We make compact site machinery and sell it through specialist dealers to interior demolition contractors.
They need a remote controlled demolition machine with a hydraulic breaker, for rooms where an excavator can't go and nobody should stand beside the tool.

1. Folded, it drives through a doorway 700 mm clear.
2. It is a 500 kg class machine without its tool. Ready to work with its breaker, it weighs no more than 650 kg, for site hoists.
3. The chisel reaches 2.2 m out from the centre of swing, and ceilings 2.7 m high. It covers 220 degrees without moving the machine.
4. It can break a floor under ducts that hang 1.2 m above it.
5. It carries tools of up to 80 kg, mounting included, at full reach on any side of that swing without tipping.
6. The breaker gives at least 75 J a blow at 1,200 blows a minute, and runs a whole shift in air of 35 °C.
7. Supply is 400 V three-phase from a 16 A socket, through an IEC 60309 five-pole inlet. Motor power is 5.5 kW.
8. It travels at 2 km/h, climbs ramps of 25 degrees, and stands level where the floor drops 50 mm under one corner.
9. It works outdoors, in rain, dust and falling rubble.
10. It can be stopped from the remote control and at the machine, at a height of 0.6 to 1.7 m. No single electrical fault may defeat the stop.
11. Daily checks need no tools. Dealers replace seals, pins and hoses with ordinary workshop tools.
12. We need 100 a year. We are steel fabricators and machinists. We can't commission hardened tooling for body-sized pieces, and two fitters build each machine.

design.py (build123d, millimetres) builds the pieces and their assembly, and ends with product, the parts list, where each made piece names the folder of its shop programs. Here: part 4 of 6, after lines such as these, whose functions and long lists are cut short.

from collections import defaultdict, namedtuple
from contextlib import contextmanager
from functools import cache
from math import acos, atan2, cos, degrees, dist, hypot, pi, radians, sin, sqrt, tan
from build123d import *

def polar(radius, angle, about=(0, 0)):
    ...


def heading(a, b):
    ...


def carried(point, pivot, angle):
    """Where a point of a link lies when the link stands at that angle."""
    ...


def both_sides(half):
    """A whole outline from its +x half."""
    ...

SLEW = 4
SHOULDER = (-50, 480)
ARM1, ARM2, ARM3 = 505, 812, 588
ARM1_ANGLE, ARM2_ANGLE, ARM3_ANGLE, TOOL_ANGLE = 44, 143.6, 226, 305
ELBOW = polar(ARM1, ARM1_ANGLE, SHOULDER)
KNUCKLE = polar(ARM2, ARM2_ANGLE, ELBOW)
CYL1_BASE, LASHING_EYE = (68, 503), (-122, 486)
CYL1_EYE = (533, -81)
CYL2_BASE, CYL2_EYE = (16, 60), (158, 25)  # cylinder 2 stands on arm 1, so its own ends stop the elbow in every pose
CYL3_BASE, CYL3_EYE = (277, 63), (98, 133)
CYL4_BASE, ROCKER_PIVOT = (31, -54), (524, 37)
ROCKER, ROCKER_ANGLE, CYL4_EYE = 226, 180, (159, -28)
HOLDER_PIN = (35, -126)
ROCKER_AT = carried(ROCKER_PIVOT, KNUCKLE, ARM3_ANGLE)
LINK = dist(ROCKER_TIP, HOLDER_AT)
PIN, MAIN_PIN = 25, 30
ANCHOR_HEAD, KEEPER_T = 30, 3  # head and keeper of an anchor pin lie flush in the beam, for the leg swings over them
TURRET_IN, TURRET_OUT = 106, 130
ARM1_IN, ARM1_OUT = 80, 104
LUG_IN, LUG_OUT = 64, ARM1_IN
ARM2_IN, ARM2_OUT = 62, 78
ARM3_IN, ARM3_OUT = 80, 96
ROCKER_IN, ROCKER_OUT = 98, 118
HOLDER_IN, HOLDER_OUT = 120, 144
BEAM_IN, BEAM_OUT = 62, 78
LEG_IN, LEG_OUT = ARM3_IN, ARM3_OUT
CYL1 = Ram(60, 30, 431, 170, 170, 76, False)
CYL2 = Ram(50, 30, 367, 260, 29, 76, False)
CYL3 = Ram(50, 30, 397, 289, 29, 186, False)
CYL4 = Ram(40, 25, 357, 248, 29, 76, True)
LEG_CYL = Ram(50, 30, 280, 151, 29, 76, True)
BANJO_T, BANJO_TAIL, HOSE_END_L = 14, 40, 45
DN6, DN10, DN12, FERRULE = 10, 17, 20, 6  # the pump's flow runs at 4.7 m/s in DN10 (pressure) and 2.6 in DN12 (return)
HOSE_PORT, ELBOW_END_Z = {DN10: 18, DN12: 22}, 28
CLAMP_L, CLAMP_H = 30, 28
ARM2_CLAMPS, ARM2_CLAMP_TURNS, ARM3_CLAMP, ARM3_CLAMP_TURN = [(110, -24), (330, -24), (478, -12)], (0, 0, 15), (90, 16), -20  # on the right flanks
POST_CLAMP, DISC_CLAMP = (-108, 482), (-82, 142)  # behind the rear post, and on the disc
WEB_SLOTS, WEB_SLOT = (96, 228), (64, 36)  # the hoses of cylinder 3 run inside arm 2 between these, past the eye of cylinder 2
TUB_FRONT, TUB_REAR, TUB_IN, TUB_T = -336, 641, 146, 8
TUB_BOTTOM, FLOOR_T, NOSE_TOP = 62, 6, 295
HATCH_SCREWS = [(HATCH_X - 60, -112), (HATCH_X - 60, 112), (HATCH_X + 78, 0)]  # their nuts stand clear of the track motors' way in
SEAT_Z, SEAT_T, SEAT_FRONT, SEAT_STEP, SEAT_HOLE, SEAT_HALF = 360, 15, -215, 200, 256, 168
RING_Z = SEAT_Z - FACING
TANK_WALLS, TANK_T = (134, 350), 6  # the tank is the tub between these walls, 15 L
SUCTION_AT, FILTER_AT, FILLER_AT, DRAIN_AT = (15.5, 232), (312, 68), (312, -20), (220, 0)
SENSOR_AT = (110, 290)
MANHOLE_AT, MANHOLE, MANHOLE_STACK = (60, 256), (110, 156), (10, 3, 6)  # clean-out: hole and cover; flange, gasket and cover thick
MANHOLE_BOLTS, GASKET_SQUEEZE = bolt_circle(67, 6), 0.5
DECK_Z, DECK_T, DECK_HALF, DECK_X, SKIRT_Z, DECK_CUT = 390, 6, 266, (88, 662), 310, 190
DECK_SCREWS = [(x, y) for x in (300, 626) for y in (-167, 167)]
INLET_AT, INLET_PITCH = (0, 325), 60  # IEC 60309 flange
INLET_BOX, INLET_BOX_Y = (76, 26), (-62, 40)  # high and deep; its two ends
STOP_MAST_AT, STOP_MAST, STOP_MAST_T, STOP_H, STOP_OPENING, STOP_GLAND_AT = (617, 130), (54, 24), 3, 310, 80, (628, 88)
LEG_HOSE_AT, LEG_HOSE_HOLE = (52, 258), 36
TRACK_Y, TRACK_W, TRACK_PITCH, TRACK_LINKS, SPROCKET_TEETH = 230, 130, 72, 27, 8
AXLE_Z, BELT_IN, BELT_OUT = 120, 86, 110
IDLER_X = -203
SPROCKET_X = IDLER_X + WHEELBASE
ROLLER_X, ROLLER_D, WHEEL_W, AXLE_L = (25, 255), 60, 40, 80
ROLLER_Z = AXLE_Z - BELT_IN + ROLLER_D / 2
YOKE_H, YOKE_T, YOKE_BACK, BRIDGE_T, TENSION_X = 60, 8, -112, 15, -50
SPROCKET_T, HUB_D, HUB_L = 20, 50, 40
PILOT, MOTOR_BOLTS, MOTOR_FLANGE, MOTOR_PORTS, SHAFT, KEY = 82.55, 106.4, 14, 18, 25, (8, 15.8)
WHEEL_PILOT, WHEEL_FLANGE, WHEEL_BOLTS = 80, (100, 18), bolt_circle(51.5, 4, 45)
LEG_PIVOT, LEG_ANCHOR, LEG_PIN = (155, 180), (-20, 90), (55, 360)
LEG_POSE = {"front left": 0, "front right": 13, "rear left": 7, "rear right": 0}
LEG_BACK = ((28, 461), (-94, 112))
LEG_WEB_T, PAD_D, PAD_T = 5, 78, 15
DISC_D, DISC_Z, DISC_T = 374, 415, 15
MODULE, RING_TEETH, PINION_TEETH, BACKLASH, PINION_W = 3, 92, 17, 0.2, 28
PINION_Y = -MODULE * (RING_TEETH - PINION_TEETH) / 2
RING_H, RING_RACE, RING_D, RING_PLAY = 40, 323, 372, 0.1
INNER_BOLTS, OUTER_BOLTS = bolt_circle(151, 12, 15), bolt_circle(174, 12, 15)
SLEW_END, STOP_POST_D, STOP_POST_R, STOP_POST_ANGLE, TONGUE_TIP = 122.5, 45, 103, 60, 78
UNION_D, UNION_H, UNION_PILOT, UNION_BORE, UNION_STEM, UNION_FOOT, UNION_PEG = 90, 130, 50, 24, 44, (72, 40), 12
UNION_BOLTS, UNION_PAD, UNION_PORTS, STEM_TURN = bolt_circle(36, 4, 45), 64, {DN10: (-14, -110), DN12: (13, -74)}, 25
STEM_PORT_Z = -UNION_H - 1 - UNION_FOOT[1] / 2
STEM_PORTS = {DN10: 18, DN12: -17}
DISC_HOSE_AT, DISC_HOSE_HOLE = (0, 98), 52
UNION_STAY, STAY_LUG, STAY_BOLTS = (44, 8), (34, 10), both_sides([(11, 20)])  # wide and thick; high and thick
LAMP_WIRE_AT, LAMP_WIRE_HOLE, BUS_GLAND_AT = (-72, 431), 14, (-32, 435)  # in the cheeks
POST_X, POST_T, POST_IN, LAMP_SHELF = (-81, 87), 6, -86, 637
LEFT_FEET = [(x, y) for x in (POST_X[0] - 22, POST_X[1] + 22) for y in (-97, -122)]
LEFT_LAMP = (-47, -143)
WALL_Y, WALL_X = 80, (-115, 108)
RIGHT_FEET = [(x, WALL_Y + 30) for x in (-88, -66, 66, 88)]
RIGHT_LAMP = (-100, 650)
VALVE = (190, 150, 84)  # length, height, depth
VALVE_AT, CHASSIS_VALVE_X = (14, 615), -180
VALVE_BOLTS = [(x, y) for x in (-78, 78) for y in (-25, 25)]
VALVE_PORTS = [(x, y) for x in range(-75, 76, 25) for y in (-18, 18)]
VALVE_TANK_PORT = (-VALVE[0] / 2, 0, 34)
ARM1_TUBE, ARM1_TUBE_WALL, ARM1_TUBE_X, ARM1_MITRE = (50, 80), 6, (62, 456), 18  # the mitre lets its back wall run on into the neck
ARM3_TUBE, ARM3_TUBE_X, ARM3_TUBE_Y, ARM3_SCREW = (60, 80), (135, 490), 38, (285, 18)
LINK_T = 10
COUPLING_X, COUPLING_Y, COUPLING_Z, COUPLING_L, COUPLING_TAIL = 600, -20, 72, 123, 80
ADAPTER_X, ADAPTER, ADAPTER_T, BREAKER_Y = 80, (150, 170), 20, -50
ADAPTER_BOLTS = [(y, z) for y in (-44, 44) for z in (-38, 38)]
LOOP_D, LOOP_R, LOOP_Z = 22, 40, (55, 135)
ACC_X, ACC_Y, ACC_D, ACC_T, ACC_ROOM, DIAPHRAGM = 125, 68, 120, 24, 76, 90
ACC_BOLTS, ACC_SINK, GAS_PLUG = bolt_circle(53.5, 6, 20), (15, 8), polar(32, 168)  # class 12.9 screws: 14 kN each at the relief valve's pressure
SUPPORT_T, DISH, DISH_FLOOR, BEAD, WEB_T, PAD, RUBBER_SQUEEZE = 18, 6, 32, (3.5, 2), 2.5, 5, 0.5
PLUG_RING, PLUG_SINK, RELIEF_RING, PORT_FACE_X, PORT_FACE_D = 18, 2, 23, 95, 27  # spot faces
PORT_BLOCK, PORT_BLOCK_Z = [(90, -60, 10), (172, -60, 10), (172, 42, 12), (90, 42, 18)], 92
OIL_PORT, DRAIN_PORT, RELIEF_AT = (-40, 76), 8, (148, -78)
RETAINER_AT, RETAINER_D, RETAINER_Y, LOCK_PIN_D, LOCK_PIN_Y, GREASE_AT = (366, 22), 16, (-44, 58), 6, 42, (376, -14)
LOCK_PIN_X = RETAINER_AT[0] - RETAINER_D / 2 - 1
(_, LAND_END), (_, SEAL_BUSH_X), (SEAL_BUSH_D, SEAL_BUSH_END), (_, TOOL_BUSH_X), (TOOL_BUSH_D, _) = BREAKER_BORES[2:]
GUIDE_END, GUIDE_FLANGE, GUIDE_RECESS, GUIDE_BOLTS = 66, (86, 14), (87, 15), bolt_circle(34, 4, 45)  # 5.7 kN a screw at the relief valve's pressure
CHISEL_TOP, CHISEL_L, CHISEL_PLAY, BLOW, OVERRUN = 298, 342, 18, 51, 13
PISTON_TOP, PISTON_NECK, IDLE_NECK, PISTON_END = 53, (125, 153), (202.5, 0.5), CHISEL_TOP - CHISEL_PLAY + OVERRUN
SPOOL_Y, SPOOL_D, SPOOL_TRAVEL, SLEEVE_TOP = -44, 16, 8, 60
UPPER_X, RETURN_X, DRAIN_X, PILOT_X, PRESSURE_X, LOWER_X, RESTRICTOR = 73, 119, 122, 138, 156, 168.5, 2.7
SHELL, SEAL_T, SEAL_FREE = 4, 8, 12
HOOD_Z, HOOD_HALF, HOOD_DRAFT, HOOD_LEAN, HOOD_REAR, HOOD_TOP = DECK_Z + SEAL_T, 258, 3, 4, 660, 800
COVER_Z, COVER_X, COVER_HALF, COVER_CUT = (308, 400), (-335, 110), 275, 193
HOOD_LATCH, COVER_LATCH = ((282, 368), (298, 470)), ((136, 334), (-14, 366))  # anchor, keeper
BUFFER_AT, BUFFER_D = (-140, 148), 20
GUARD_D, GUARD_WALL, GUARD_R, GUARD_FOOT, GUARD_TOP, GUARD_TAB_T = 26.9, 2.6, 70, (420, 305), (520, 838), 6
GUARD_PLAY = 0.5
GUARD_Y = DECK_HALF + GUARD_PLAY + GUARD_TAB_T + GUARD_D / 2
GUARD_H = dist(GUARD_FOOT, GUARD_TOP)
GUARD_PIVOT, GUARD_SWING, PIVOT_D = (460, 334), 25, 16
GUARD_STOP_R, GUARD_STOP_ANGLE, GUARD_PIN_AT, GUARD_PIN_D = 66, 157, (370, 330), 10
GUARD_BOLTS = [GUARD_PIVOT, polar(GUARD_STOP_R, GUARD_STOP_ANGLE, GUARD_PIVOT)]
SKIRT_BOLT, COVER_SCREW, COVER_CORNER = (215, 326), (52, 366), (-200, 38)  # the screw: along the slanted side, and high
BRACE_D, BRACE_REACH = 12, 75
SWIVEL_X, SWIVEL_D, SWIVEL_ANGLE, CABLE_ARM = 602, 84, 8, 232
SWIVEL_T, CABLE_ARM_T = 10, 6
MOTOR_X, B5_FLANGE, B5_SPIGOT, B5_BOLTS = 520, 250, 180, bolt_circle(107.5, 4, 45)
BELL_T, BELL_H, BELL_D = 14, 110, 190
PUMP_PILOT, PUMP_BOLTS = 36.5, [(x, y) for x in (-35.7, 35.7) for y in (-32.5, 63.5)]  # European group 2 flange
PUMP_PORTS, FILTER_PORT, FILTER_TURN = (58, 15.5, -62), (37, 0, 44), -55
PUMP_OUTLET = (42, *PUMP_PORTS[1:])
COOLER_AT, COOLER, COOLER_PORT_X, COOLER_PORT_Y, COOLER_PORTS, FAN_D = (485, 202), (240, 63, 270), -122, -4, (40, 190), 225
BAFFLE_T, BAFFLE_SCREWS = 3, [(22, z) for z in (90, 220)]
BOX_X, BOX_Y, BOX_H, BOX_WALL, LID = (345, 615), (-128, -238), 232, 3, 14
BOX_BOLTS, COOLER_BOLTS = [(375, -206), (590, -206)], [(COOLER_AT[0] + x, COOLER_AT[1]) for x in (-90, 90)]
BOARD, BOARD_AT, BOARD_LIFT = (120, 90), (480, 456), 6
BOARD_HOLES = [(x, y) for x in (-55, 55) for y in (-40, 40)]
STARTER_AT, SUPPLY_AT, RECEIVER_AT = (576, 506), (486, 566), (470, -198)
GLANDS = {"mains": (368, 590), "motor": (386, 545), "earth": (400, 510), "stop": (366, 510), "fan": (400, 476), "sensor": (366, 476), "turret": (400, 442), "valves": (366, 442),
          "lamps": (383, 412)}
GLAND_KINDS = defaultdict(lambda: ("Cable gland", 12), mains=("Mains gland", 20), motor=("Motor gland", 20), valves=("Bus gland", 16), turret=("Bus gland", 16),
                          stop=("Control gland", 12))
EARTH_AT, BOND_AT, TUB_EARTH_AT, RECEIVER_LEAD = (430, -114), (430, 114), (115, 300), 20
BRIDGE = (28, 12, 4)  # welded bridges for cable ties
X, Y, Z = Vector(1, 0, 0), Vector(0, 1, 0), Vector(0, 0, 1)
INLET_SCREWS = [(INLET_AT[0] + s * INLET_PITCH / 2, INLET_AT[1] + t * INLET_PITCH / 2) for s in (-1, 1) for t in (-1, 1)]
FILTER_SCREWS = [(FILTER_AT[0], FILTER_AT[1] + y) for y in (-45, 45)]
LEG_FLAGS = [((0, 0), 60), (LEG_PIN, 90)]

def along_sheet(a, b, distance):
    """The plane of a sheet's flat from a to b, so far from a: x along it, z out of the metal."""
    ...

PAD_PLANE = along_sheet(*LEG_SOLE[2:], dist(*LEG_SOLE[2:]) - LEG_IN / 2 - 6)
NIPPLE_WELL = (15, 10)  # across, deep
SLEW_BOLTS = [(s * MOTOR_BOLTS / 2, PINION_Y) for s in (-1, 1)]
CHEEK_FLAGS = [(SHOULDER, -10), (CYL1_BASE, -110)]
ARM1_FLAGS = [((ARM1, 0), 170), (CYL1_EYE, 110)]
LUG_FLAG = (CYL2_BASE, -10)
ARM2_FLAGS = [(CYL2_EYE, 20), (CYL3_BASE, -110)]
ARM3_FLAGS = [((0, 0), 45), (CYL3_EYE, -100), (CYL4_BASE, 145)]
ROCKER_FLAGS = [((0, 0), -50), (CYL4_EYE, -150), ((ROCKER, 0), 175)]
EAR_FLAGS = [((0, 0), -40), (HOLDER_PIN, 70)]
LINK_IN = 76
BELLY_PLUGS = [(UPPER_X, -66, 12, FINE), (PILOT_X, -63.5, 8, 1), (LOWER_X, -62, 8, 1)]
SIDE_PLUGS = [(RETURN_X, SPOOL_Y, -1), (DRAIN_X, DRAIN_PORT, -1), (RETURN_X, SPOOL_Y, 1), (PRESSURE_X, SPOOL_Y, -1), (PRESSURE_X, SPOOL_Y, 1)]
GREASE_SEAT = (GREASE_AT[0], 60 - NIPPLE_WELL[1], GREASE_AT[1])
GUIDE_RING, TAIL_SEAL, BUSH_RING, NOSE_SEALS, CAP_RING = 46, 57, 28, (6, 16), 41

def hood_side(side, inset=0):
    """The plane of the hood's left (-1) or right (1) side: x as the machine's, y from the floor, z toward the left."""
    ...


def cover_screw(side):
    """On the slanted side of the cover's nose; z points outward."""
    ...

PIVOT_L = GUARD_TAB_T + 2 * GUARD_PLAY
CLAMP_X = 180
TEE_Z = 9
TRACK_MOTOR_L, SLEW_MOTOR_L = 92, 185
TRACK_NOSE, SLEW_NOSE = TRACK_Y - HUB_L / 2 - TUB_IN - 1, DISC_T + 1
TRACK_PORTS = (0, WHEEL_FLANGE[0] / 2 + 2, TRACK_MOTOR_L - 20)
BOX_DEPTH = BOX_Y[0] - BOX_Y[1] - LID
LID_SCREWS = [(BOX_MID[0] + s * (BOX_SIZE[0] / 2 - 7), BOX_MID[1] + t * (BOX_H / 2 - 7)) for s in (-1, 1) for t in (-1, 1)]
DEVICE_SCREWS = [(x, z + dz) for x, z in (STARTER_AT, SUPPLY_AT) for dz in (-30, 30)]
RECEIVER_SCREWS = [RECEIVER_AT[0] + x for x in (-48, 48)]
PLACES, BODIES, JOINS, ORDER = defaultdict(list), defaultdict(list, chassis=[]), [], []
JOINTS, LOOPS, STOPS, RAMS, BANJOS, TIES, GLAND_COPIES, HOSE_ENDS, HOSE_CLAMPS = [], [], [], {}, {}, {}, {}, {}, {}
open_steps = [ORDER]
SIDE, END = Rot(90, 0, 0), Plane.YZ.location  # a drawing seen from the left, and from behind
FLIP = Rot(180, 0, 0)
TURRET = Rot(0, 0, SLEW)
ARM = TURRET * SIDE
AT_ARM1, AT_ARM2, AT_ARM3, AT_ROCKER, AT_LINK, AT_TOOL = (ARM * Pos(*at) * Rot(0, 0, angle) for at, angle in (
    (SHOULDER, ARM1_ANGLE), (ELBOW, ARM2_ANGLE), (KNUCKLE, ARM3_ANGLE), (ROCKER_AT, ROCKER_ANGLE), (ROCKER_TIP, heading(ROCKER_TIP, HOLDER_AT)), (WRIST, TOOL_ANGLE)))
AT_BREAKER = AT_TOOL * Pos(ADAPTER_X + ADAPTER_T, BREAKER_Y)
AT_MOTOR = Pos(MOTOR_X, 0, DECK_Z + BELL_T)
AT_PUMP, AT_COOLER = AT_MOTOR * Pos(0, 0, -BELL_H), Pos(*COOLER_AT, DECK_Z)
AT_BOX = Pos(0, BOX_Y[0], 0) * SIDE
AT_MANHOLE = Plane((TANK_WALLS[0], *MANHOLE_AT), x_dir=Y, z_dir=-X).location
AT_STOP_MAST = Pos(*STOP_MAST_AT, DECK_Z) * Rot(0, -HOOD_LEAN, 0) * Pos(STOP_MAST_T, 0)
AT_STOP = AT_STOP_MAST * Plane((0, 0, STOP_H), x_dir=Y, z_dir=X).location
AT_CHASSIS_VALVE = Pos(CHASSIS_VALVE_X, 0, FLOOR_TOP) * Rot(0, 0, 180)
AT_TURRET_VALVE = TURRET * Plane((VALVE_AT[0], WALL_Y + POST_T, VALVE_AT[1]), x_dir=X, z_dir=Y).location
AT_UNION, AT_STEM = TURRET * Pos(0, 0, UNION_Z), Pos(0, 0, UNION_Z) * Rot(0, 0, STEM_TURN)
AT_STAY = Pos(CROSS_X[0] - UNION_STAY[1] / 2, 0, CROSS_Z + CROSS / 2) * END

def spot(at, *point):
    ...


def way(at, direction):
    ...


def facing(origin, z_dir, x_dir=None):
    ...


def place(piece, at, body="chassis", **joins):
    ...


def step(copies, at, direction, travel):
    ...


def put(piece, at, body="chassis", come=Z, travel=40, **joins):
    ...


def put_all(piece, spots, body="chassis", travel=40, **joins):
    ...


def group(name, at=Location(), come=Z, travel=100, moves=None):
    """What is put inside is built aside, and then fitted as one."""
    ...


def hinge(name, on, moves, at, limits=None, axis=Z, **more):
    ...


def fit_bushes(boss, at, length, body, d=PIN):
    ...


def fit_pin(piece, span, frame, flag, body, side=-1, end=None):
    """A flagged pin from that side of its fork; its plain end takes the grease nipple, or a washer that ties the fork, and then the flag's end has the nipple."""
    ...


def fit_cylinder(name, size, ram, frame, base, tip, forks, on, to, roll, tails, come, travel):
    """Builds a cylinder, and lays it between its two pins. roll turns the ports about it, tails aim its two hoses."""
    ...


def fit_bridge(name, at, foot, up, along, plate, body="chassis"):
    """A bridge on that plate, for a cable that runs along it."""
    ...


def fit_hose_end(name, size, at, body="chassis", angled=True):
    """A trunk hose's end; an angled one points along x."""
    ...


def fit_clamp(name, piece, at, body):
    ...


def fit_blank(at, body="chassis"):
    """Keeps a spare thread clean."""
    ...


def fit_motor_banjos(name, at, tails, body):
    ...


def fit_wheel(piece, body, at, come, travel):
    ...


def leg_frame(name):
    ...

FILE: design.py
def fit_tracks():
    for name, s in (("left", -1), ("right", 1)):
        at, body = Pos(0, s * TRACK_Y, 0) * SIDE, name + " sprocket"
        at_flange = facing((SPROCKET_X, s * TUB_IN, AXLE_Z), -s * Y, s * X)
        at_hub = at_flange * Pos(0, 0, -TRACK_NOSE - 1) * FLIP
        inward = TRACK_NOSE + HUB_L + 2 + BRIDGE[1] * (s < 0)
        open_steps[-1].append({"put": [place("Track motor", at_flange), place("Track motor shaft", at_hub * FLIP, body)], "path": [[0, -s * inward, 0], [0, 0, 330]]})
        put_all("Cap screw M10x25, thread lock", [at_flange * Pos(*p, -TUB_T) * FLIP for p in WHEEL_BOLTS], travel=30)
        fit_motor_banjos(name + " track", at_flange * facing(TRACK_PORTS, Y, s * X), (180, 215), "chassis")
        with group(body, at_hub, Z, 60):
            put("Sprocket", at_hub * Pos(0, 0, (HUB_L - SPROCKET_T) / 2), body, weld=put("Sprocket hub", at_hub, body))
        put("End washer", at_hub * Pos(0, 0, HUB_L), body)
        put("Cap screw M8x20, thread lock", at_hub * Pos(0, 0, HUB_L + 4), body)
        hinge(name + " track", "chassis", body, at * Pos(SPROCKET_X, AXLE_Z))
        at_idler, at_stud = at * Pos(IDLER_X, AXLE_Z), Pos(0, s * TRACK_Y, AXLE_Z) * END
        with group(name + " idler yoke", at, -X, 300):
            bridge = put("Yoke bridge", at_stud * Pos(0, 0, YOKE_BACK))
            arms = [at_idler * turn * Pos(0, 0, AXLE_L / 2) for turn in (Location(), FLIP)]
            for arm in arms:
                put("Yoke arm", arm, weld=bridge)
            fit_wheel("Idler", name + " idler", at_idler, -X, 130)
            for arm in arms:
                put("Countersunk screw M8x25, thread lock", arm * Pos(0, 0, YOKE_T))
            put("Tension stud", at_stud * Pos(0, 0, YOKE_BACK + 130))
            put("Nut M16", at_stud * Pos(0, 0, TENSION_X - 14.8), travel=80)
        put("Nut M16", at_stud * Pos(0, 0, TENSION_X + 10), travel=65)
        for k, x in enumerate(ROLLER_X):
            fit_wheel("Track roller", f"{name} roller {k + 1}", at * Pos(x, ROLLER_Z), -Y, 60)
        open_steps[-1].append({"put": [place("Rubber track", at_idler)], "in_place": "wound"})  # the endless track is levered over the backed-off idler


def fit_outriggers():
    for name, pose in LEG_POSE.items():
        frame, body = leg_frame(name), name + " leg"
        at = frame * Rot(0, 0, -pose)
        outward = 1 if ("rear" in name) == ("right" in name) else -1
        fit_cylinder(body + " cylinder", "Leg", LEG_CYL, frame, carried(LEG_PIN, (0, 0), -pose), LEG_ANCHOR, (LEG_IN, BEAM_IN), body, "chassis", 90, (180, 180), -X, 120)
        at_pin = frame * Pos(*LEG_ANCHOR) * (FLIP if outward < 0 else Location()) * Pos(0, 0, -BEAM_OUT / 2)
        put("Anchor pin", at_pin, travel=85, press=f"Beam plate-{4 if 'rear' in name else 2}")
        put("Grease nipple", at_pin * Pos(0, 0, BEAM_OUT - NIPPLE_WELL[1]), travel=20)
        put("Anchor keeper", at_pin * Pos(0, 0, KEEPER_T) * FLIP, travel=10)
        put("Countersunk screw M8x20, thread lock", at_pin * FLIP, travel=25)
        with group(body, at, Vector(*polar(1, 74)), 460):
            plates = [put("Leg side", at * Pos(0, 0, -LEG_OUT / 2), body)]
            webs = [put("Leg sole", at, body, weld=plates), put("Leg back", at * along_sheet(*LEG_BACK, 0).location * Pos(0, 0, -LEG_WEB_T), body, Y, weld=plates)]
            put("Leg side", at * Pos(0, 0, LEG_IN / 2), body, weld=webs)
            put("Foot pad", at * PAD_PLANE.location, body, weld=webs[0])
        for flag, side in zip(LEG_FLAGS, (outward, -outward)):
            fit_pin("Arm and leg pin", LEG_OUT, at, flag, body, side)
        hinge(name + " outrigger", "chassis", body, frame, axis=-Z)  # its cylinder swings it through 110 degrees


def fit_earth(at):
    """The wire's ring lies between the screw's head and a washer that bites through the paint."""
    put("Earth lock washer", at)
    put("Earth screw", at * Pos(0, 0, 2))


def fit_tub():
    put("Gallery plug", Pos(*DRAIN_AT, TUB_BOTTOM - 4) * FLIP)
    put("Oil temperature sensor", END * Pos(*SENSOR_AT, TANK_WALLS[1] + TANK_T))
    put("Return filter", Pos(*FILTER_AT, SEAT_Z), travel=150)
    put_all("Cap screw M8x20, thread lock", [Pos(*p, SEAT_Z + 10) for p in FILTER_SCREWS])
    fit_hose_end("filter", DN12, Pos(*FILTER_AT, SEAT_Z) * Rot(0, 0, FILTER_TURN) * facing(FILTER_PORT, X, Z))
    put("Filler breather", Pos(*FILLER_AT, SEAT_Z))
    flange, gasket, cover = MANHOLE_STACK
    at_cover = AT_MANHOLE * Pos(0, 0, flange + gasket - GASKET_SQUEEZE)
    for piece, spots in (("Tank gasket", [AT_MANHOLE * Pos(0, 0, flange)]), ("Tank cover", [at_cover]), ("Bolt M8x16, thread lock", [at_cover * Pos(*p, cover) for p in MANHOLE_BOLTS])):
        open_steps[-1].append({"put": [place(piece, at) for at in spots], "path": [[-110, 0, 0], [0, -40, 0], [0, 0, 220]]})
    open_steps[-1].append({"put": [place("Valve bank", AT_CHASSIS_VALVE)], "path": [[0, 0, 130], [-CHASSIS_VALVE_X, 0, 0], [0, 0, 200]]})
    put_all("Cap screw M8x20, thread lock", [AT_CHASSIS_VALVE * Pos(*p, -FLOOR_T) * FLIP for p in VALVE_BOLTS])
    put("Union stay", AT_STAY, come=Y)
    put_all("Bolt M8x16, thread lock", [AT_STAY * Pos(*p) * FLIP for p in STAY_BOLTS], travel=20)
    at_tee = AT_CHASSIS_VALVE * facing(VALVE_TANK_PORT, -X, Y)
    put("Return tee", at_tee, travel=20)
    for name, s in (("tee in", -1), ("tee out", 1)):
        HOSE_ENDS[name] = mouth("chassis", at_tee, (s * HOSE_END_L, 0, ELBOW_END_Z), s * X)
    for x, out in ((TUB_FRONT - TUB_T, -X), (TUB_REAR + TUB_T, X)):
        put_all("Hose grommet", [facing((x, *p), out) for p in both_sides([LEG_HOSE_AT])], travel=15)
    at_rear = END * Pos(0, 0, TUB_REAR + TUB_T)
    put("Mains inlet", at_rear * Pos(*INLET_AT), travel=25)
    at_box = at_rear * Pos(*INLET_AT, -TUB_T)
    with group("inlet box", at_box, -Z, 40):
        put("Inlet back box", at_box)
        GLAND_COPIES["inlet"] = put("Mains gland", at_box * facing((INLET_BOX_Y[0], 0, -INLET_BOX[1] / 2), -X, Y))
    put_all("Cap screw M6x25", [at_rear * Pos(*p, 8) for p in INLET_SCREWS], travel=30)
    fit_earth(at_rear * Pos(*TUB_EARTH_AT, -TUB_T) * FLIP)


def fit_power_pack():
    with group("power pack", travel=240):
        step([place("Electric motor", AT_MOTOR), place("Motor rotor", AT_MOTOR, "rotor")], AT_MOTOR, Z, 10)
        put("Shaft coupling", AT_MOTOR, "rotor", -Z, 60, press="Motor rotor-1")
        put("Bell housing", AT_MOTOR, come=-Z, travel=120)
        step([place("Gear pump", AT_PUMP), place("Pump shaft", AT_PUMP, "rotor", press="Shaft coupling-1")], AT_PUMP, -Z, 60)
        put_all("Cap screw M8x20, thread lock", [AT_PUMP * Pos(*p, -10) * FLIP for p in PUMP_BOLTS])
        fit_hose_end("pump", DN10, AT_PUMP * facing(PUMP_OUTLET, X, -Y))
    put_all("Bolt M12x50", [AT_MOTOR * Pos(*p, 12) * Rot(0, 0, heading((0, 0), p) + 90) for p in B5_BOLTS], travel=55)
    put_all("Lock nut M12", [AT_MOTOR * Pos(*p, -BELL_T - DECK_T) * Rot(0, 0, heading((0, 0), p) + 90) * FLIP for p in B5_BOLTS], travel=25)
    hinge("pump motor", "chassis", "rotor", AT_MOTOR)


def fit_electrics():
    with group("electrical box", travel=340):
        put("Electrical box", AT_BOX)
        put("Motor starter", AT_BOX * Pos(*STARTER_AT, BOX_WALL), travel=100)
        put("Power supply", AT_BOX * Pos(*SUPPLY_AT, BOX_WALL), travel=100)
        put_all("Cap screw M4x10", [AT_BOX * Pos(*p) * FLIP for p in DEVICE_SCREWS])
        at_board = AT_BOX * Pos(*BOARD_AT, BOX_WALL + BOARD_LIFT)
        put("Control board", at_board, travel=100)
        put_all("Cap screw M3x6", [at_board * Pos(*p, 1.6) for p in BOARD_HOLES])
        for name, p in GLANDS.items():
            GLAND_COPIES[name] = put(GLAND_KINDS[name][0], AT_BOX * Pos(*p) * FLIP)
        put("Radio receiver", Pos(*RECEIVER_AT, DECK_Z + BOX_H))
        put_all("Cap screw M4x10", [Pos(x, RECEIVER_AT[1], DECK_Z + BOX_H + 3) for x in RECEIVER_SCREWS])
    put_all("Bolt M8x16, nylon patch", [Pos(*p, DECK_Z - DECK_T) * FLIP for p in BOX_BOLTS], travel=20)


def fit_deck():
    with group("deck", travel=260):
        deck = put("Rear deck", END)
        fit_bridge("fan", Location(), (408, 95, DECK_Z), Z, Y, deck)
        fit_bridge("stop 3", AT_STOP_MAST, (STOP_MAST[1] / 2, -STOP_MAST[0] / 2, STOP_H / 2), -Y, Z, put("Stop mast", AT_STOP_MAST, weld=deck))
        for s in (-1, 1):
            put_all("Weld nut", [facing((x, s * (DECK_HALF - DECK_T), z), -s * Y, X) for x, z in GUARD_BOLTS], weld=deck)
        put("Hood seal", Pos(0, 0, DECK_Z), glue=deck)
        fit_earth(Pos(*EARTH_AT, DECK_Z))
        put("Stop button", AT_STOP)
        put("Stop button nut", AT_STOP * Pos(0, 0, -STOP_MAST_T) * FLIP)
        GLAND_COPIES["deck"] = put("Control gland", Pos(*STOP_GLAND_AT, DECK_Z))
        fit_power_pack()
        put("Oil cooler", AT_COOLER, come=Y, travel=100)
        with group("cooler baffle", come=Y, travel=40):
            baffle = put("Cooler baffle", AT_COOLER * SIDE)
            put("Baffle end", AT_COOLER * END * Pos(0, 0, COOLER[0] / 2), weld=baffle)
        for s in (-1, 1):
            put_all("Cap screw M6x10, thread lock", [AT_COOLER * facing((s * (COOLER[0] / 2 + BAFFLE_T), *p), s * X) for p in BAFFLE_SCREWS], travel=20)
        put_all("Bolt M8x16, thread lock", [Pos(*p, DECK_Z - DECK_T) * FLIP for p in COOLER_BOLTS])
        for name, z in zip(("cooler in", "cooler out"), COOLER_PORTS):
            fit_hose_end(name, DN12, AT_COOLER * facing((COOLER_PORT_X, COOLER_PORT_Y, z), -X, -Y))
        fit_electrics()
    put_all("Cap screw M8x16, thread lock", [Pos(*p, DECK_Z) for p in DECK_SCREWS])
    fit_earth(Pos(*BOND_AT, DECK_Z))
    put("Belly hatch", Pos(0, 0, TUB_BOTTOM) * FLIP)
    put_all("Countersunk screw M8x20, thread lock", [Pos(*p, TUB_BOTTOM - FLOOR_T) * FLIP for p in HATCH_SCREWS], travel=25)


def fit_turret():
    body, at = "turret", TURRET
    ring = Pos(0, 0, RING_Z)
    step([place("Slew gear ring", ring), place("Slew outer ring", at * ring, body)], ring, Z, 80)
    put_all("Cap screw M8x40, thread lock", [ring * Pos(*p, RING_H - 10) for p in INNER_BOLTS], travel=55)
    put_all("Rubber buffer", [Pos(BUFFER_AT[0], s * BUFFER_AT[1], SEAT_Z) for s in (-1, 1)])
    fit_cover("Deck cover", "Cover latch", COVER_LATCH, 10, COVER_HALF - SHELL - 2.2)
    at_motor = at * Pos(0, PINION_Y, DISC_Z)
    at_pinion = at_motor * Pos(0, 0, -SLEW_NOSE - 1 - PINION_W) * Rot(0, 0, -90)
    with group("turret", travel=190):
        disc = put("Turret disc", at * Pos(0, 0, DISC_Z - DISC_T), body)
        for y in (-TURRET_IN / 2, TURRET_OUT / 2):
            put("Turret cheek", at * Pos(0, y, 0) * SIDE, body, Y, weld=disc)
        posts = put_all("Stop post", [at * Pos(*p, DISC_Z - DISC_T) * FLIP for p in both_sides([polar(STOP_POST_R, STOP_POST_ANGLE)])], body, weld=disc)
        fit_bridge("lamps 3", at, (-44, 0, DISC_Z), Z, X, disc, body)
        put("Disc grommet", at * Pos(*DISC_HOSE_AT, DISC_Z), body)
        for s in (-1, 1):
            put("Cheek grommet", at * facing((LAMP_WIRE_AT[0], s * TURRET_OUT / 2, LAMP_WIRE_AT[1]), s * Y), body, travel=20)
        GLAND_COPIES["cheek"] = put("Bus gland", at * facing((BUS_GLAND_AT[0], TURRET_OUT / 2, BUS_GLAND_AT[1]), Y, X), body, travel=20)
        with group("rotary union", at, -Z, 90):
            step([place("Union housing", AT_UNION, body), place("Union stem", AT_STEM)], at, Z, 10)
            for size, (x, z) in UNION_PORTS.items():
                name = "return" if size == DN12 else "pressure"
                fit_hose_end("housing " + name, size, AT_UNION * facing((x, UNION_PAD, z), Y, Z), body)
                fit_hose_end("stem " + name, size, AT_STEM * facing((STEM_PORTS[size], UNION_FOOT[0] / 2, STEM_PORT_Z), Y, Z), angled=False)
        put_all("Cap screw M8x30, thread lock", [at * Pos(*p, DISC_Z) for p in UNION_BOLTS], body)
        step([place("Slew motor", at_motor, body), place("Slew motor shaft", at_pinion * Pos(0, 0, PINION_W), "slew pinion")], at, Z, 60)
        put_all("Cap screw M12x25, thread lock", [at * Pos(*p, DISC_Z + MOTOR_FLANGE) for p in SLEW_BOLTS], body)
        fit_motor_banjos("slew", at_motor * Pos(0, 0, SLEW_MOTOR_L), (45, 35), body)
        put("Slew pinion", at_pinion, "slew pinion", -Z)
        put("End washer", at_pinion * FLIP, "slew pinion")
        put("Bolt M8x16, thread lock", at_pinion * FLIP * Pos(0, 0, 4), "slew pinion")
    put_all("Countersunk screw M8x25, thread lock", [at * Pos(*p, DISC_Z) for p in OUTER_BOLTS], body, 30)
    hinge("slew", "chassis", body, ring, [-SLEW_END - SLEW, SLEW_END - SLEW])
    STOPS.extend({"joint": "slew", "at": end, "between": [post, "Ring seat-1"]} for end, post in zip(JOINTS[-1]["range"], posts))
    hinge("slew pinion", body, "slew pinion", at_pinion)


def fit_lamp(at):
    lamp = place("Work lamp", at, "turret")
    step([lamp, place("Lamp lens", at, "turret", glue=lamp)], at, -X, 90)  # the lamp comes with its lens bonded in
    put("Bolt M8x16, thread lock", at * Pos(0, 0, -POST_T) * FLIP, "turret", travel=20)


def fit_housings():
    body, at = "turret", TURRET
    with group("lamp housing", at, moves=[(0, 0, 30), (0, -170, 0)]):
        shell = put("Lamp housing", at * END, body)
        post = put("Front post", ARM, body, -Z, 150, weld=shell)
        fit_bridge("left lamp", at, (POST_X[0] + POST_T, -148, 556), X, Z, post, body)
        put("Rear post", ARM, body, -Y, weld=shell)
        fit_lamp(at * Pos(*LEFT_LAMP, LAMP_SHELF))
    put_all("Bolt M8x16, thread lock", [at * Pos(*p, DISC_Z + POST_T) for p in LEFT_FEET], body, 20)
    fit_clamp("post", "Twin clamp", at * facing((POST_X[1], *POST_CLAMP), X, Z), body)
    with group("valve housing", at, Y, 170):
        wall = put("Valve wall", at * END, body)
        fit_bridge("right lamp", at, (-80, WALL_Y + POST_T, 480), Y, Z, wall, body)
        put("Valve housing", ARM, body, Vector(-1, 1).normalized(), weld=wall)
        at_lamp = at * facing((RIGHT_LAMP[0], WALL_Y + POST_T, RIGHT_LAMP[1]), Y, X)
        fit_lamp(at_lamp)
        open_steps[-1][-2].update({"from": way(at, Y), "travel": 150})
        put("Arm valve bank", AT_TURRET_VALVE, body, travel=150)
        put_all("Bolt M8x16, thread lock", [AT_TURRET_VALVE * Pos(*p, -POST_T) * FLIP for p in VALVE_BOLTS], body, 20)
    put_all("Bolt M8x16, thread lock", [at * Pos(*p, DISC_Z + POST_T) for p in RIGHT_FEET], body, 20)
    fit_clamp("disc", "Twin clamp", at * Pos(*DISC_CLAMP, DISC_Z) * Rot(0, 0, 180), body)

def fit_arms():
    body, at = "first arm", AT_ARM1
    fit_cylinder("cylinder 1", "First", CYL1, ARM, CYL1_BASE, carried(CYL1_EYE, SHOULDER, ARM1_ANGLE), (TURRET_IN, ARM1_IN), "turret", body, 0, (180, 180), Y, 130)
    fit_pin("Turret pin", TURRET_OUT, ARM, CHEEK_FLAGS[1], "turret")
    with group(body, at, X + 2 * Y, 160):
        plate = put("First arm side", at * Pos(0, 0, -ARM1_OUT / 2), body)
        inside = [put("First arm tube", at * facing((ARM1_TUBE_X[0], 0, 0), X, Y), body, Y, weld=plate), put("Shoulder boss", at, body, weld=plate)]
        put("First arm lug", at * Pos(0, 0, -LUG_OUT / 2), body, travel=100, weld=[plate, *inside])
        inside.append(put("First arm lug", at * Pos(0, 0, LUG_IN / 2), body, weld=inside))
        put("First arm side", at * Pos(0, 0, ARM1_IN / 2), body, weld=inside)
        fit_bushes(inside[1], at, ARM1_OUT, body, MAIN_PIN)
    fit_pin("Shoulder pin", TURRET_OUT, ARM, CHEEK_FLAGS[0], "turret")
    fit_pin("First arm pin", ARM1_OUT, at, ARM1_FLAGS[1], body)
    hinge("arm 1", "turret", body, at)

    body, at = "second arm", AT_ARM2
    with group(body, at, X, 90):
        plate = put("Second arm right side", at * Pos(0, 0, -ARM2_OUT / 2), body)
        webs = [put(piece, at, body, weld=plate) for piece in ("Second arm top", "Second arm bottom")]
        bosses = put_all("Second arm boss", [at, at * Pos(ARM2, 0)], body, weld=plate)
        plates = [plate, put("Second arm left side", at * Pos(0, 0, ARM2_IN / 2), body, weld=webs + bosses)]
        guards = [at * Pos(COUPLING_X, COUPLING_Y, s * COUPLING_Z) for s in (-1, 1)]
        for at_guard, plate, s in zip(guards, plates, (-1, 1)):
            put("Coupling guard", at_guard, body, s * Z, weld=plate)
        for boss, at_boss in zip(bosses, PLACES["Second arm boss"]):
            fit_bushes(boss, at_boss, ARM2_OUT, body, MAIN_PIN)
        for at_guard, end in zip(guards, ("Drain tee", "Tool hose end")):
            put("Tool coupling", at_guard * facing((LEG_WEB_T, 0, 0), X), body, travel=130)
            put("Bulkhead nut", at_guard * facing((0, 0, 0), -X), body, travel=85)
            put(end, at_guard * facing((LEG_WEB_T + COUPLING_L, 0, 0), X, -Z), body, travel=20)
        for k, (piece, p, turn) in enumerate(zip(("Triple clamp", "Triple clamp", "Twin clamp"), ARM2_CLAMPS, ARM2_CLAMP_TURNS), 1):
            fit_clamp(f"flank {k}", piece, at * Pos(*p, -ARM2_OUT / 2) * Rot(0, 0, turn) * FLIP, body)
        put_all("Slot grommet", [at * facing((x, 0, 0), Y, X) for x in WEB_SLOTS], body, 15)
    fit_pin("Elbow pin", ARM1_OUT, AT_ARM1, ARM1_FLAGS[0], "first arm", 1)
    fit_cylinder("cylinder 2", "Second", CYL2, ARM, carried(CYL2_BASE, SHOULDER, ARM1_ANGLE), carried(CYL2_EYE, ELBOW, ARM2_ANGLE), (ARM2_IN, ARM2_IN), "first arm", body, 90, (35, 45), Y, 100)
    fit_pin("Lug pin", LUG_OUT, AT_ARM1, LUG_FLAG, "first arm")
    fit_pin("Second arm pin", ARM2_OUT, at, ARM2_FLAGS[0], body)
    hinge("arm 2", "first arm", body, at, axis=-Z)  # -32 to 78 degrees

    body, at = "third arm", AT_ARM3
    with group("third arm with its tool", ARM, Y - X, 330):
        fit_third_arm()
        fit_breaker()
    fit_pin("Knuckle pin", ARM3_OUT, at, ARM3_FLAGS[0], body)
    fit_cylinder("cylinder 3", "Third", CYL3, ARM, carried(CYL3_BASE, ELBOW, ARM2_ANGLE), carried(CYL3_EYE, KNUCKLE, ARM3_ANGLE), (ARM2_IN, ARM3_IN), "second arm", body, -90, (180, 180), Y, 110)
    fit_pin("Second arm pin", ARM2_OUT, AT_ARM2, ARM2_FLAGS[1], "second arm")
    fit_pin("Arm and leg pin", ARM3_OUT, at, ARM3_FLAGS[1], body)
    hinge("arm 3", "second arm", body, at, axis=-Z)  # -11 to 112 degrees


def fit_third_arm():
    body, at = "third arm", AT_ARM3
    with group(body, at, X, 90):
        plate = put("Third arm right side", at * Pos(0, 0, -ARM3_OUT / 2), body)
        inside = [put("Third arm tube", at * facing((ARM3_TUBE_X[0], ARM3_TUBE_Y, 0), X, Y), body, Y, weld=plate),
                  put("Rocker boss", at * Pos(*ROCKER_PIVOT), body, weld=plate), put("Wrist boss", at * Pos(ARM3, 0), body, weld=plate)]
        put("Third arm left side", at * Pos(0, 0, ARM3_IN / 2), body, weld=inside)
        fit_bushes(inside[1], at * Pos(*ROCKER_PIVOT), ARM3_OUT, body)
        fit_bushes(inside[2], at * Pos(ARM3, 0), ROCKER_OUT, body, MAIN_PIN)
        fit_clamp("arm 3", "Twin clamp", at * Pos(*ARM3_CLAMP, -ARM3_OUT / 2) * Rot(0, 0, ARM3_CLAMP_TURN) * FLIP, body)
        fit_blank(at * Pos(*ARM3_SCREW, ARM3_OUT / 2), body)
    fit_cylinder("tilt cylinder", "Tilt", CYL4, ARM, carried(CYL4_BASE, KNUCKLE, ARM3_ANGLE), carried(CYL4_EYE, ROCKER_AT, ROCKER_ANGLE), (ARM3_IN, ROCKER_IN), body, "rockers", 90, (0, 0), -Y, 130)
    fit_pin("Arm and leg pin", ARM3_OUT, at, ARM3_FLAGS[2], body)
    put("Rocker", AT_ROCKER * Pos(0, 0, -ROCKER_OUT / 2), "rockers", -Z)
    put("Rocker", AT_ROCKER * Pos(0, 0, ROCKER_IN / 2), "rockers")
    fit_pin("Rocker pin", ROCKER_OUT, AT_ROCKER, ROCKER_FLAGS[0], "rockers", end="End washer")
    with group("link", AT_LINK, -Y, 90):
        bosses = [put("Rocker boss", AT_LINK, "link")]
        plates = [put("Link plate", AT_LINK * Pos(0, 0, z), "link", X, weld=bosses) for z in (-LINK_IN / 2 - LINK_T, LINK_IN / 2)]
        bosses.append(put("Holder boss", AT_LINK * Pos(LINK, 0), "link", X, weld=plates))
        put("Link web", AT_LINK * Pos(LINK / 2, -10) * SIDE, "link", weld=plates)
        fit_bushes(bosses[0], AT_LINK, ARM3_OUT, "link")
        fit_bushes(bosses[1], AT_LINK * Pos(LINK, 0), ROCKER_OUT, "link")
    fit_pin("Rocker pin", ROCKER_OUT, AT_ROCKER, ROCKER_FLAGS[2], "rockers", 1, end="End washer")
    fit_pin("Rocker pin", ROCKER_OUT, AT_ROCKER, ROCKER_FLAGS[1], "rockers", 1, end="Hose fender")
    hinge("rocker", body, "rockers", AT_ROCKER)
    hinge("link", "rockers", "link", AT_LINK)


def fit_breaker():
    body, at = "tool", AT_BREAKER
    along = at * facing((0, 0, 0), X, Z)
    at_cover = at * facing((ACC_X, ACC_Y, 0), Y, X)
    with group("breaker on its holder", AT_TOOL, X, 120):
        block = put("Breaker body", at, body)
        at_bush, at_spool = along * Pos(0, 0, SEAL_BUSH_X), at * facing((0, SPOOL_Y, 0), X, Z)
        with group("seal bush", along, travel=250):
            put("Seal bush", at_bush, body, press=block)
            put("Head ring", at_bush * Pos(0, 0, BUSH_RING), body, -Z)
            for start in NOSE_SEALS[::-1]:
                put("Nose seal", at_bush * Pos(0, 0, start), body, -Z)
        put("Tool bush", along * Pos(0, 0, TOOL_BUSH_X), body, travel=70, press=block)
        put("Control spool", at_spool, "spool", -Z, 160)
        put("Spool sleeve", at_spool, body, -Z, 120, press=block)
        with group("spool cap", along, -Z, 55):
            put("Spool cap", at_spool, body)
            put("Cap ring", at_spool * Pos(0, 0, CAP_RING), body)
        put("Impact piston", along, "impact piston", -Z, 300)
        with group("piston guide", along, -Z, 80):
            put("Piston guide", along, body)
            put("Head ring", along * Pos(0, 0, GUIDE_RING), body)
            put("Tail seal", along * Pos(0, 0, TAIL_SEAL), body)
        put_all("Cap screw M8x20, thread lock", [along * Pos(*p, GUIDE_RECESS[1] - GUIDE_FLANGE[1] + ACC_SINK[1]) * FLIP for p in GUIDE_BOLTS], body)
        put("Chisel", along * Pos(0, 0, CHISEL_TOP), "chisel", travel=170)
        put("Retainer bar", at * facing((RETAINER_AT[0], RETAINER_Y[0], RETAINER_AT[1]), Y), body, travel=120)
        put("Lock pin", at * Pos(LOCK_PIN_X, LOCK_PIN_Y, -45), body, -Z, 100, press=block)
        put("Relief valve", at * facing((RELIEF_AT[0], PORT_BLOCK[2][1] - 2, RELIEF_AT[1]), Y), body, travel=65)
        put("Grease nipple", at * facing(GREASE_SEAT, Y), body)
        at_rim = at_cover * Pos(0, 0, RUBBER_SQUEEZE - WEB_T)
        put("Diaphragm support", at_rim, body, press=block)
        put("Diaphragm", at_rim, body)
        put("Accumulator cover", at_cover, body)
        put_all("Cover screw 12.9, thread lock", [at_cover * Pos(*p, ACC_T - 8) for p in ACC_BOLTS], body)
        put("Gas valve", at_cover * Pos(*GAS_PLUG, ACC_T), body)  # nitrogen at 90 bar
        for x, y, d, _ in BELLY_PLUGS:
            put("Gallery plug" if d == 12 else "Small gallery plug", at * facing((x, y, 0), -Y), body)
        for x, y, s in SIDE_PLUGS:
            put("Flanged plug", at * facing((x, y, s * (PORT_BLOCK_Z - PLUG_SINK)), s * Z), body)
        for y, s in ((OIL_PORT[0], -1), (OIL_PORT[0], 1), (DRAIN_PORT, -1)):
            put("Tool hose end", at * facing((PORT_FACE_X, y, s * OIL_PORT[1]), -X, Y), body, travel=20)
        with group("tool holder", at, -X, 40):
            plate = put("Adapter plate", at * facing((-ADAPTER_T, 0, 0), X, Y), body)
            for z in (-HOLDER_OUT / 2, HOLDER_IN / 2):
                put("Holder ear", AT_TOOL * Pos(0, 0, z), body, -X, weld=plate)
            for s in (-1, 1):
                put("Hose loop", at * facing((-ADAPTER_T / 2, 0, s * LOOP_Z[0]), s * X, Y), body, Y, weld=plate)
        put_all("Cap screw M16x45, thread lock", [at * facing((-ADAPTER_T, *p), -X) for p in ADAPTER_BOLTS], body, 50)
        put("Breather", at * facing((-ADAPTER_T, 0, 0), -X), body, travel=20)
    fit_pin("Wrist pin", HOLDER_OUT, AT_TOOL, EAR_FLAGS[0], body)
    fit_pin("Holder pin", HOLDER_OUT, AT_TOOL, EAR_FLAGS[1], body)
    hinge("tilt", "third arm", body, AT_TOOL, axis=-Z)  # -14 to 139 degrees
    LOOPS.append({"between": ["link", body], "at": spot(AT_TOOL, *HOLDER_PIN), "axis": way(ARM, Z)})
    # the chisel hangs on its retainer until the work pushes it in; the oil moves spool and piston
    for name, moves, origin, travel, ends in (("spool", "spool", (PILOT_X, SPOOL_Y), SPOOL_TRAVEL, ("Spool sleeve-1", block)),
                                              ("blow", "impact piston", (PISTON_END, 0), BLOW, ("Piston guide-1", block)),
                                              ("chisel", "chisel", (CHISEL_TOP, 0), CHISEL_PLAY, ("Seal bush-1", "Retainer bar-1"))):
        limits = [-travel, 0]
        JOINTS.append({"name": name, "type": "slide", "on": body, "moves": moves, "at": spot(at, *origin), "axis": way(at, X), "range": limits, "holds_by": "load"})
        STOPS.extend({"joint": name, "at": end, "between": [BODIES[moves][0], met]} for end, met in zip(limits, ends))
    JOINTS[-1]["after"] = {"blow": -BLOW}


def fit_cover(piece, strap, ends, foot, inside):
    """A cover comes with its two rubber latches, which are then anchored on the chassis."""
    pull = Vector(ends[1][0] - ends[0][0], 0, ends[1][1] - ends[0][1])
    latches = [facing((ends[0][0], s * (DECK_HALF + foot), ends[0][1]), s * Y, pull) for s in (-1, 1)]
    with group(piece.lower(), travel=380 if piece == "Hood" else 110):
        shell = put(piece, Location())
        for at, s in zip(latches, (-1, 1)):
            put(strap, at)
            put("Cap screw M6x35" if piece == "Hood" else "Cap screw M6x25", at * Pos(pull.length, 0, 8))
            put("Lock nut M6", at * Pos(pull.length, 0, inside - DECK_HALF - foot) * FLIP, travel=20)
            if piece == "Hood":
                put("Side reflector", hood_side(s).location * Pos(548, 706) * (FLIP if s > 0 else Location()), glue=shell)
            else:
                put("Cap screw M6x16", cover_screw(s).location)
                put("Lock nut M6", cover_screw(s).location * Pos(0, 0, -SHELL) * FLIP, travel=20)
    for at in latches:
        put("Cap screw M6x16" if piece == "Hood" else "Cap screw M6x25", at * Pos(0, 0, 8))


def fit_guard():
    put("Box lid", AT_BOX * Pos(0, 0, BOX_DEPTH))
    put_all("Cap screw M4x10", [AT_BOX * Pos(*p, BOX_DEPTH + 3) for p in LID_SCREWS])
    fit_cover("Hood", "Hood latch", HOOD_LATCH, 1, HOOD_HALF - SHELL - 4)
    lean = Vector(GUARD_TOP[0] - GUARD_FOOT[0], 0, GUARD_TOP[1] - GUARD_FOOT[1])
    at = facing((GUARD_FOOT[0], 0, GUARD_FOOT[1]), Y.cross(lean), Y)
    at_swivel = Pos(SWIVEL_X, 0, GUARD_TOP[1] + GUARD_D / 2)
    body, outside = "guard frame", DECK_HALF + GUARD_PLAY + GUARD_TAB_T
    with group(body, travel=520):
        frame = put("Guard frame", at, body)
        inward = (BRACE_REACH + GUARD_D / 2) / 2
        for s, y in ((-1, GUARD_TAB_T - outside), (1, outside)):
            put("Guard brace", at * facing((s * (GUARD_Y - inward), GUARD_H - inward, 0), (-s, 1, 0), (-s, -1, 0)), body, X, weld=frame)
            tab = put("Guard tab", Pos(0, y, 0) * SIDE, body, s * Z, weld=frame)
        put("Swivel plate", at_swivel, body, weld=frame)
        put("Swivel disc", at_swivel * Pos(0, 0, 6), body)
        at_arm = at_swivel * Pos(0, 0, 6 + SWIVEL_T) * Rot(0, 0, SWIVEL_ANGLE)
        put("Cable arm", at_arm * SIDE, body, Y)
        put("Bolt M12x40", at_arm * Pos(0, 0, CABLE_ARM_T), body, travel=45)
        put("Lock nut M12", at_swivel * FLIP, body)
        at_clamp = at_arm * Pos(CLAMP_X, 0, CABLE_ARM_T)
        put("Cable clamp", at_clamp, body)
        put_all("Cap screw M6x25", [at_clamp * Pos(0, y, 19) for y in (-15, 15)], body)
    pins = {}
    for name, s in (("left guard pin", -1), ("right guard pin", 1)):
        at_pivot, at_stop, at_bolt = (facing((x, s * DECK_HALF, z), s * Y) for x, z in (*GUARD_BOLTS, SKIRT_BOLT))
        put("Guard pivot", at_pivot)
        put("End washer", at_pivot * Pos(0, 0, PIVOT_L))
        put("Axle bolt, thread lock", at_pivot * Pos(0, 0, PIVOT_L + 4))
        stop = put("Cap screw M8x16, thread lock", at_stop)
        fit_blank(at_bolt)
        at_pin, pins[name] = facing((GUARD_PIN_AT[0], s * outside, GUARD_PIN_AT[1]), s * Y), 30
        lock = put("Guard pin", at_pin, name)
        JOINTS.append({"name": name, "type": "slide", "on": body, "moves": name, "at": spot(at_pin), "axis": way(at_pin, Z), "range": [0, pins[name]], "comes_out": True})
    hinge(body, "chassis", body, SIDE * Pos(*GUARD_PIVOT), [0, GUARD_SWING], -Z, after=pins, holds_by=[lock, "Rear deck-1"])
    STOPS.extend({"joint": body, "at": end, "between": [tab, stop]} for end in (0, GUARD_SWING))


# ================================================================ hydraulic hoses
SPIRAL, SLEEVE = "#b39a3c plastic", "#6d6553 plastic"


def mouth(body, at, point, out):
    return [body, spot(at, *point), way(at, out)]


def nipple(body, port):
    return mouth(body, AT_TURRET_VALVE if body == "turret" else AT_CHASSIS_VALVE, (*VALVE_PORTS[port], VALVE[2]), Z)


def banjo(name, port):
    return mouth("turret" if name == "slew" else "chassis" if "track" in name else name, BANJOS[name][port], (BANJO_TAIL, 0, BANJO_T / 2), X)


def coupling(side):
    return mouth("second arm", AT_ARM2, (COUPLING_X + LEG_WEB_T + COUPLING_L + HOSE_END_L, COUPLING_Y, side * COUPLING_Z), X)


def bulkhead(side):
    return mouth("second arm", AT_ARM2, (COUPLING_X + LEG_WEB_T - COUPLING_TAIL, COUPLING_Y, side * COUPLING_Z), -X)


def tool_port(side, y=OIL_PORT[0]):
    return mouth("tool", AT_BREAKER, (PORT_FACE_X - HOSE_END_L, y, side * OIL_PORT[1]), -X)


def tee_branch():
    return mouth("second arm", PLACES["Drain tee"][0], (HOSE_END_L, 0, TEE_Z), X)


def on(body, *points):
    """Stations that go with this body; from the turret on they are in the turret's frame."""
    return [[body, spot(Location() if body in ("chassis", "guard frame") or "leg" in body else TURRET, *p), None] for p in points]


def led(point, along):
    return [mouth("chassis", Location(), point, Vector(along).normalized())]


def tunnel(y, z):
    return led((TANK_WALLS[0] + 30, y, z), X) + led((TANK_WALLS[1] - 30, y, z), X)


def clamped(name, k):
    body, at, bores = HOSE_CLAMPS[name]
    return [mouth(body, at, (s * CLAMP_L / 2, bores[k][1], CLAMP_H / 2), X) for s in (-1, 1)]


def in_arm(z):
    return [mouth("second arm", AT_ARM2, (150, -30, z), X)]


def spiral(stations, d, pitch):
    """The edge of a spiral guard, wound round a hose's run."""
    spoke, turns = Vector(stations[0][2]).cross(Y), []
    for (body, a, way_a), (_, b, way_b) in zip(stations, stations[1:]):
        run = Edge.make_spline([a, b], [way_a, way_b])
        count = round(4 * run.length / pitch)
        for k in range(count):
            along = run % (k / count)
            spoke = along.cross(spoke).normalized()
            turns.append([body, spot(Pos(run @ (k / count) + spoke * d / 2)), way(Location(), (along.cross(spoke) * pi * d + along * pitch).normalized())])
    return turns


def hose(d, start, end, route, guard=None, wound=()):
    """From one mouth to another, through its stations as a springy rod would go.

    guard: diameter and finish of a sleeve over it, and the stations where that begins and ends.
    wound: if that sleeve is a spiral, its pitch and two stations, for each stretch where its edge is drawn; it is left plain where it crosses a joint
    """
    stations = [start] * bool(start) + route + ([[*end[:2], [-v for v in end[2]]]] if end else [])
    chords = [Vector(b[1]) - Vector(a[1]) for a, b in zip(stations, stations[1:])]
    ways = [Vector(station[2]) if station[2] else chord.normalized() for station, chord in zip(stations, [*chords, chords[-1]])]
    for k in [k for k in range(1, len(chords)) if not stations[k][2]] * 8:
        before, after = ((3 * chord.normalized() - other) / chord.length for chord, other in ((chords[k - 1], ways[k - 1]), (chords[k], ways[k + 1])))
        ways[k] = (before + after).normalized()
    stations = [[body, at, way(Location(), along)] for (body, at, _), along in zip(stations, ways)]
    runs = [{"d": across, "finish": look, "through": stations[first:last + 1]} for across, look, first, last in [(d, RUBBER, 0, len(stations))] + [guard] * bool(guard)]
    return runs + [{"d": 3, "finish": RUBBER, "through": spiral(stations[first:last + 1], guard[0], pitch)} for pitch, first, last in wound]
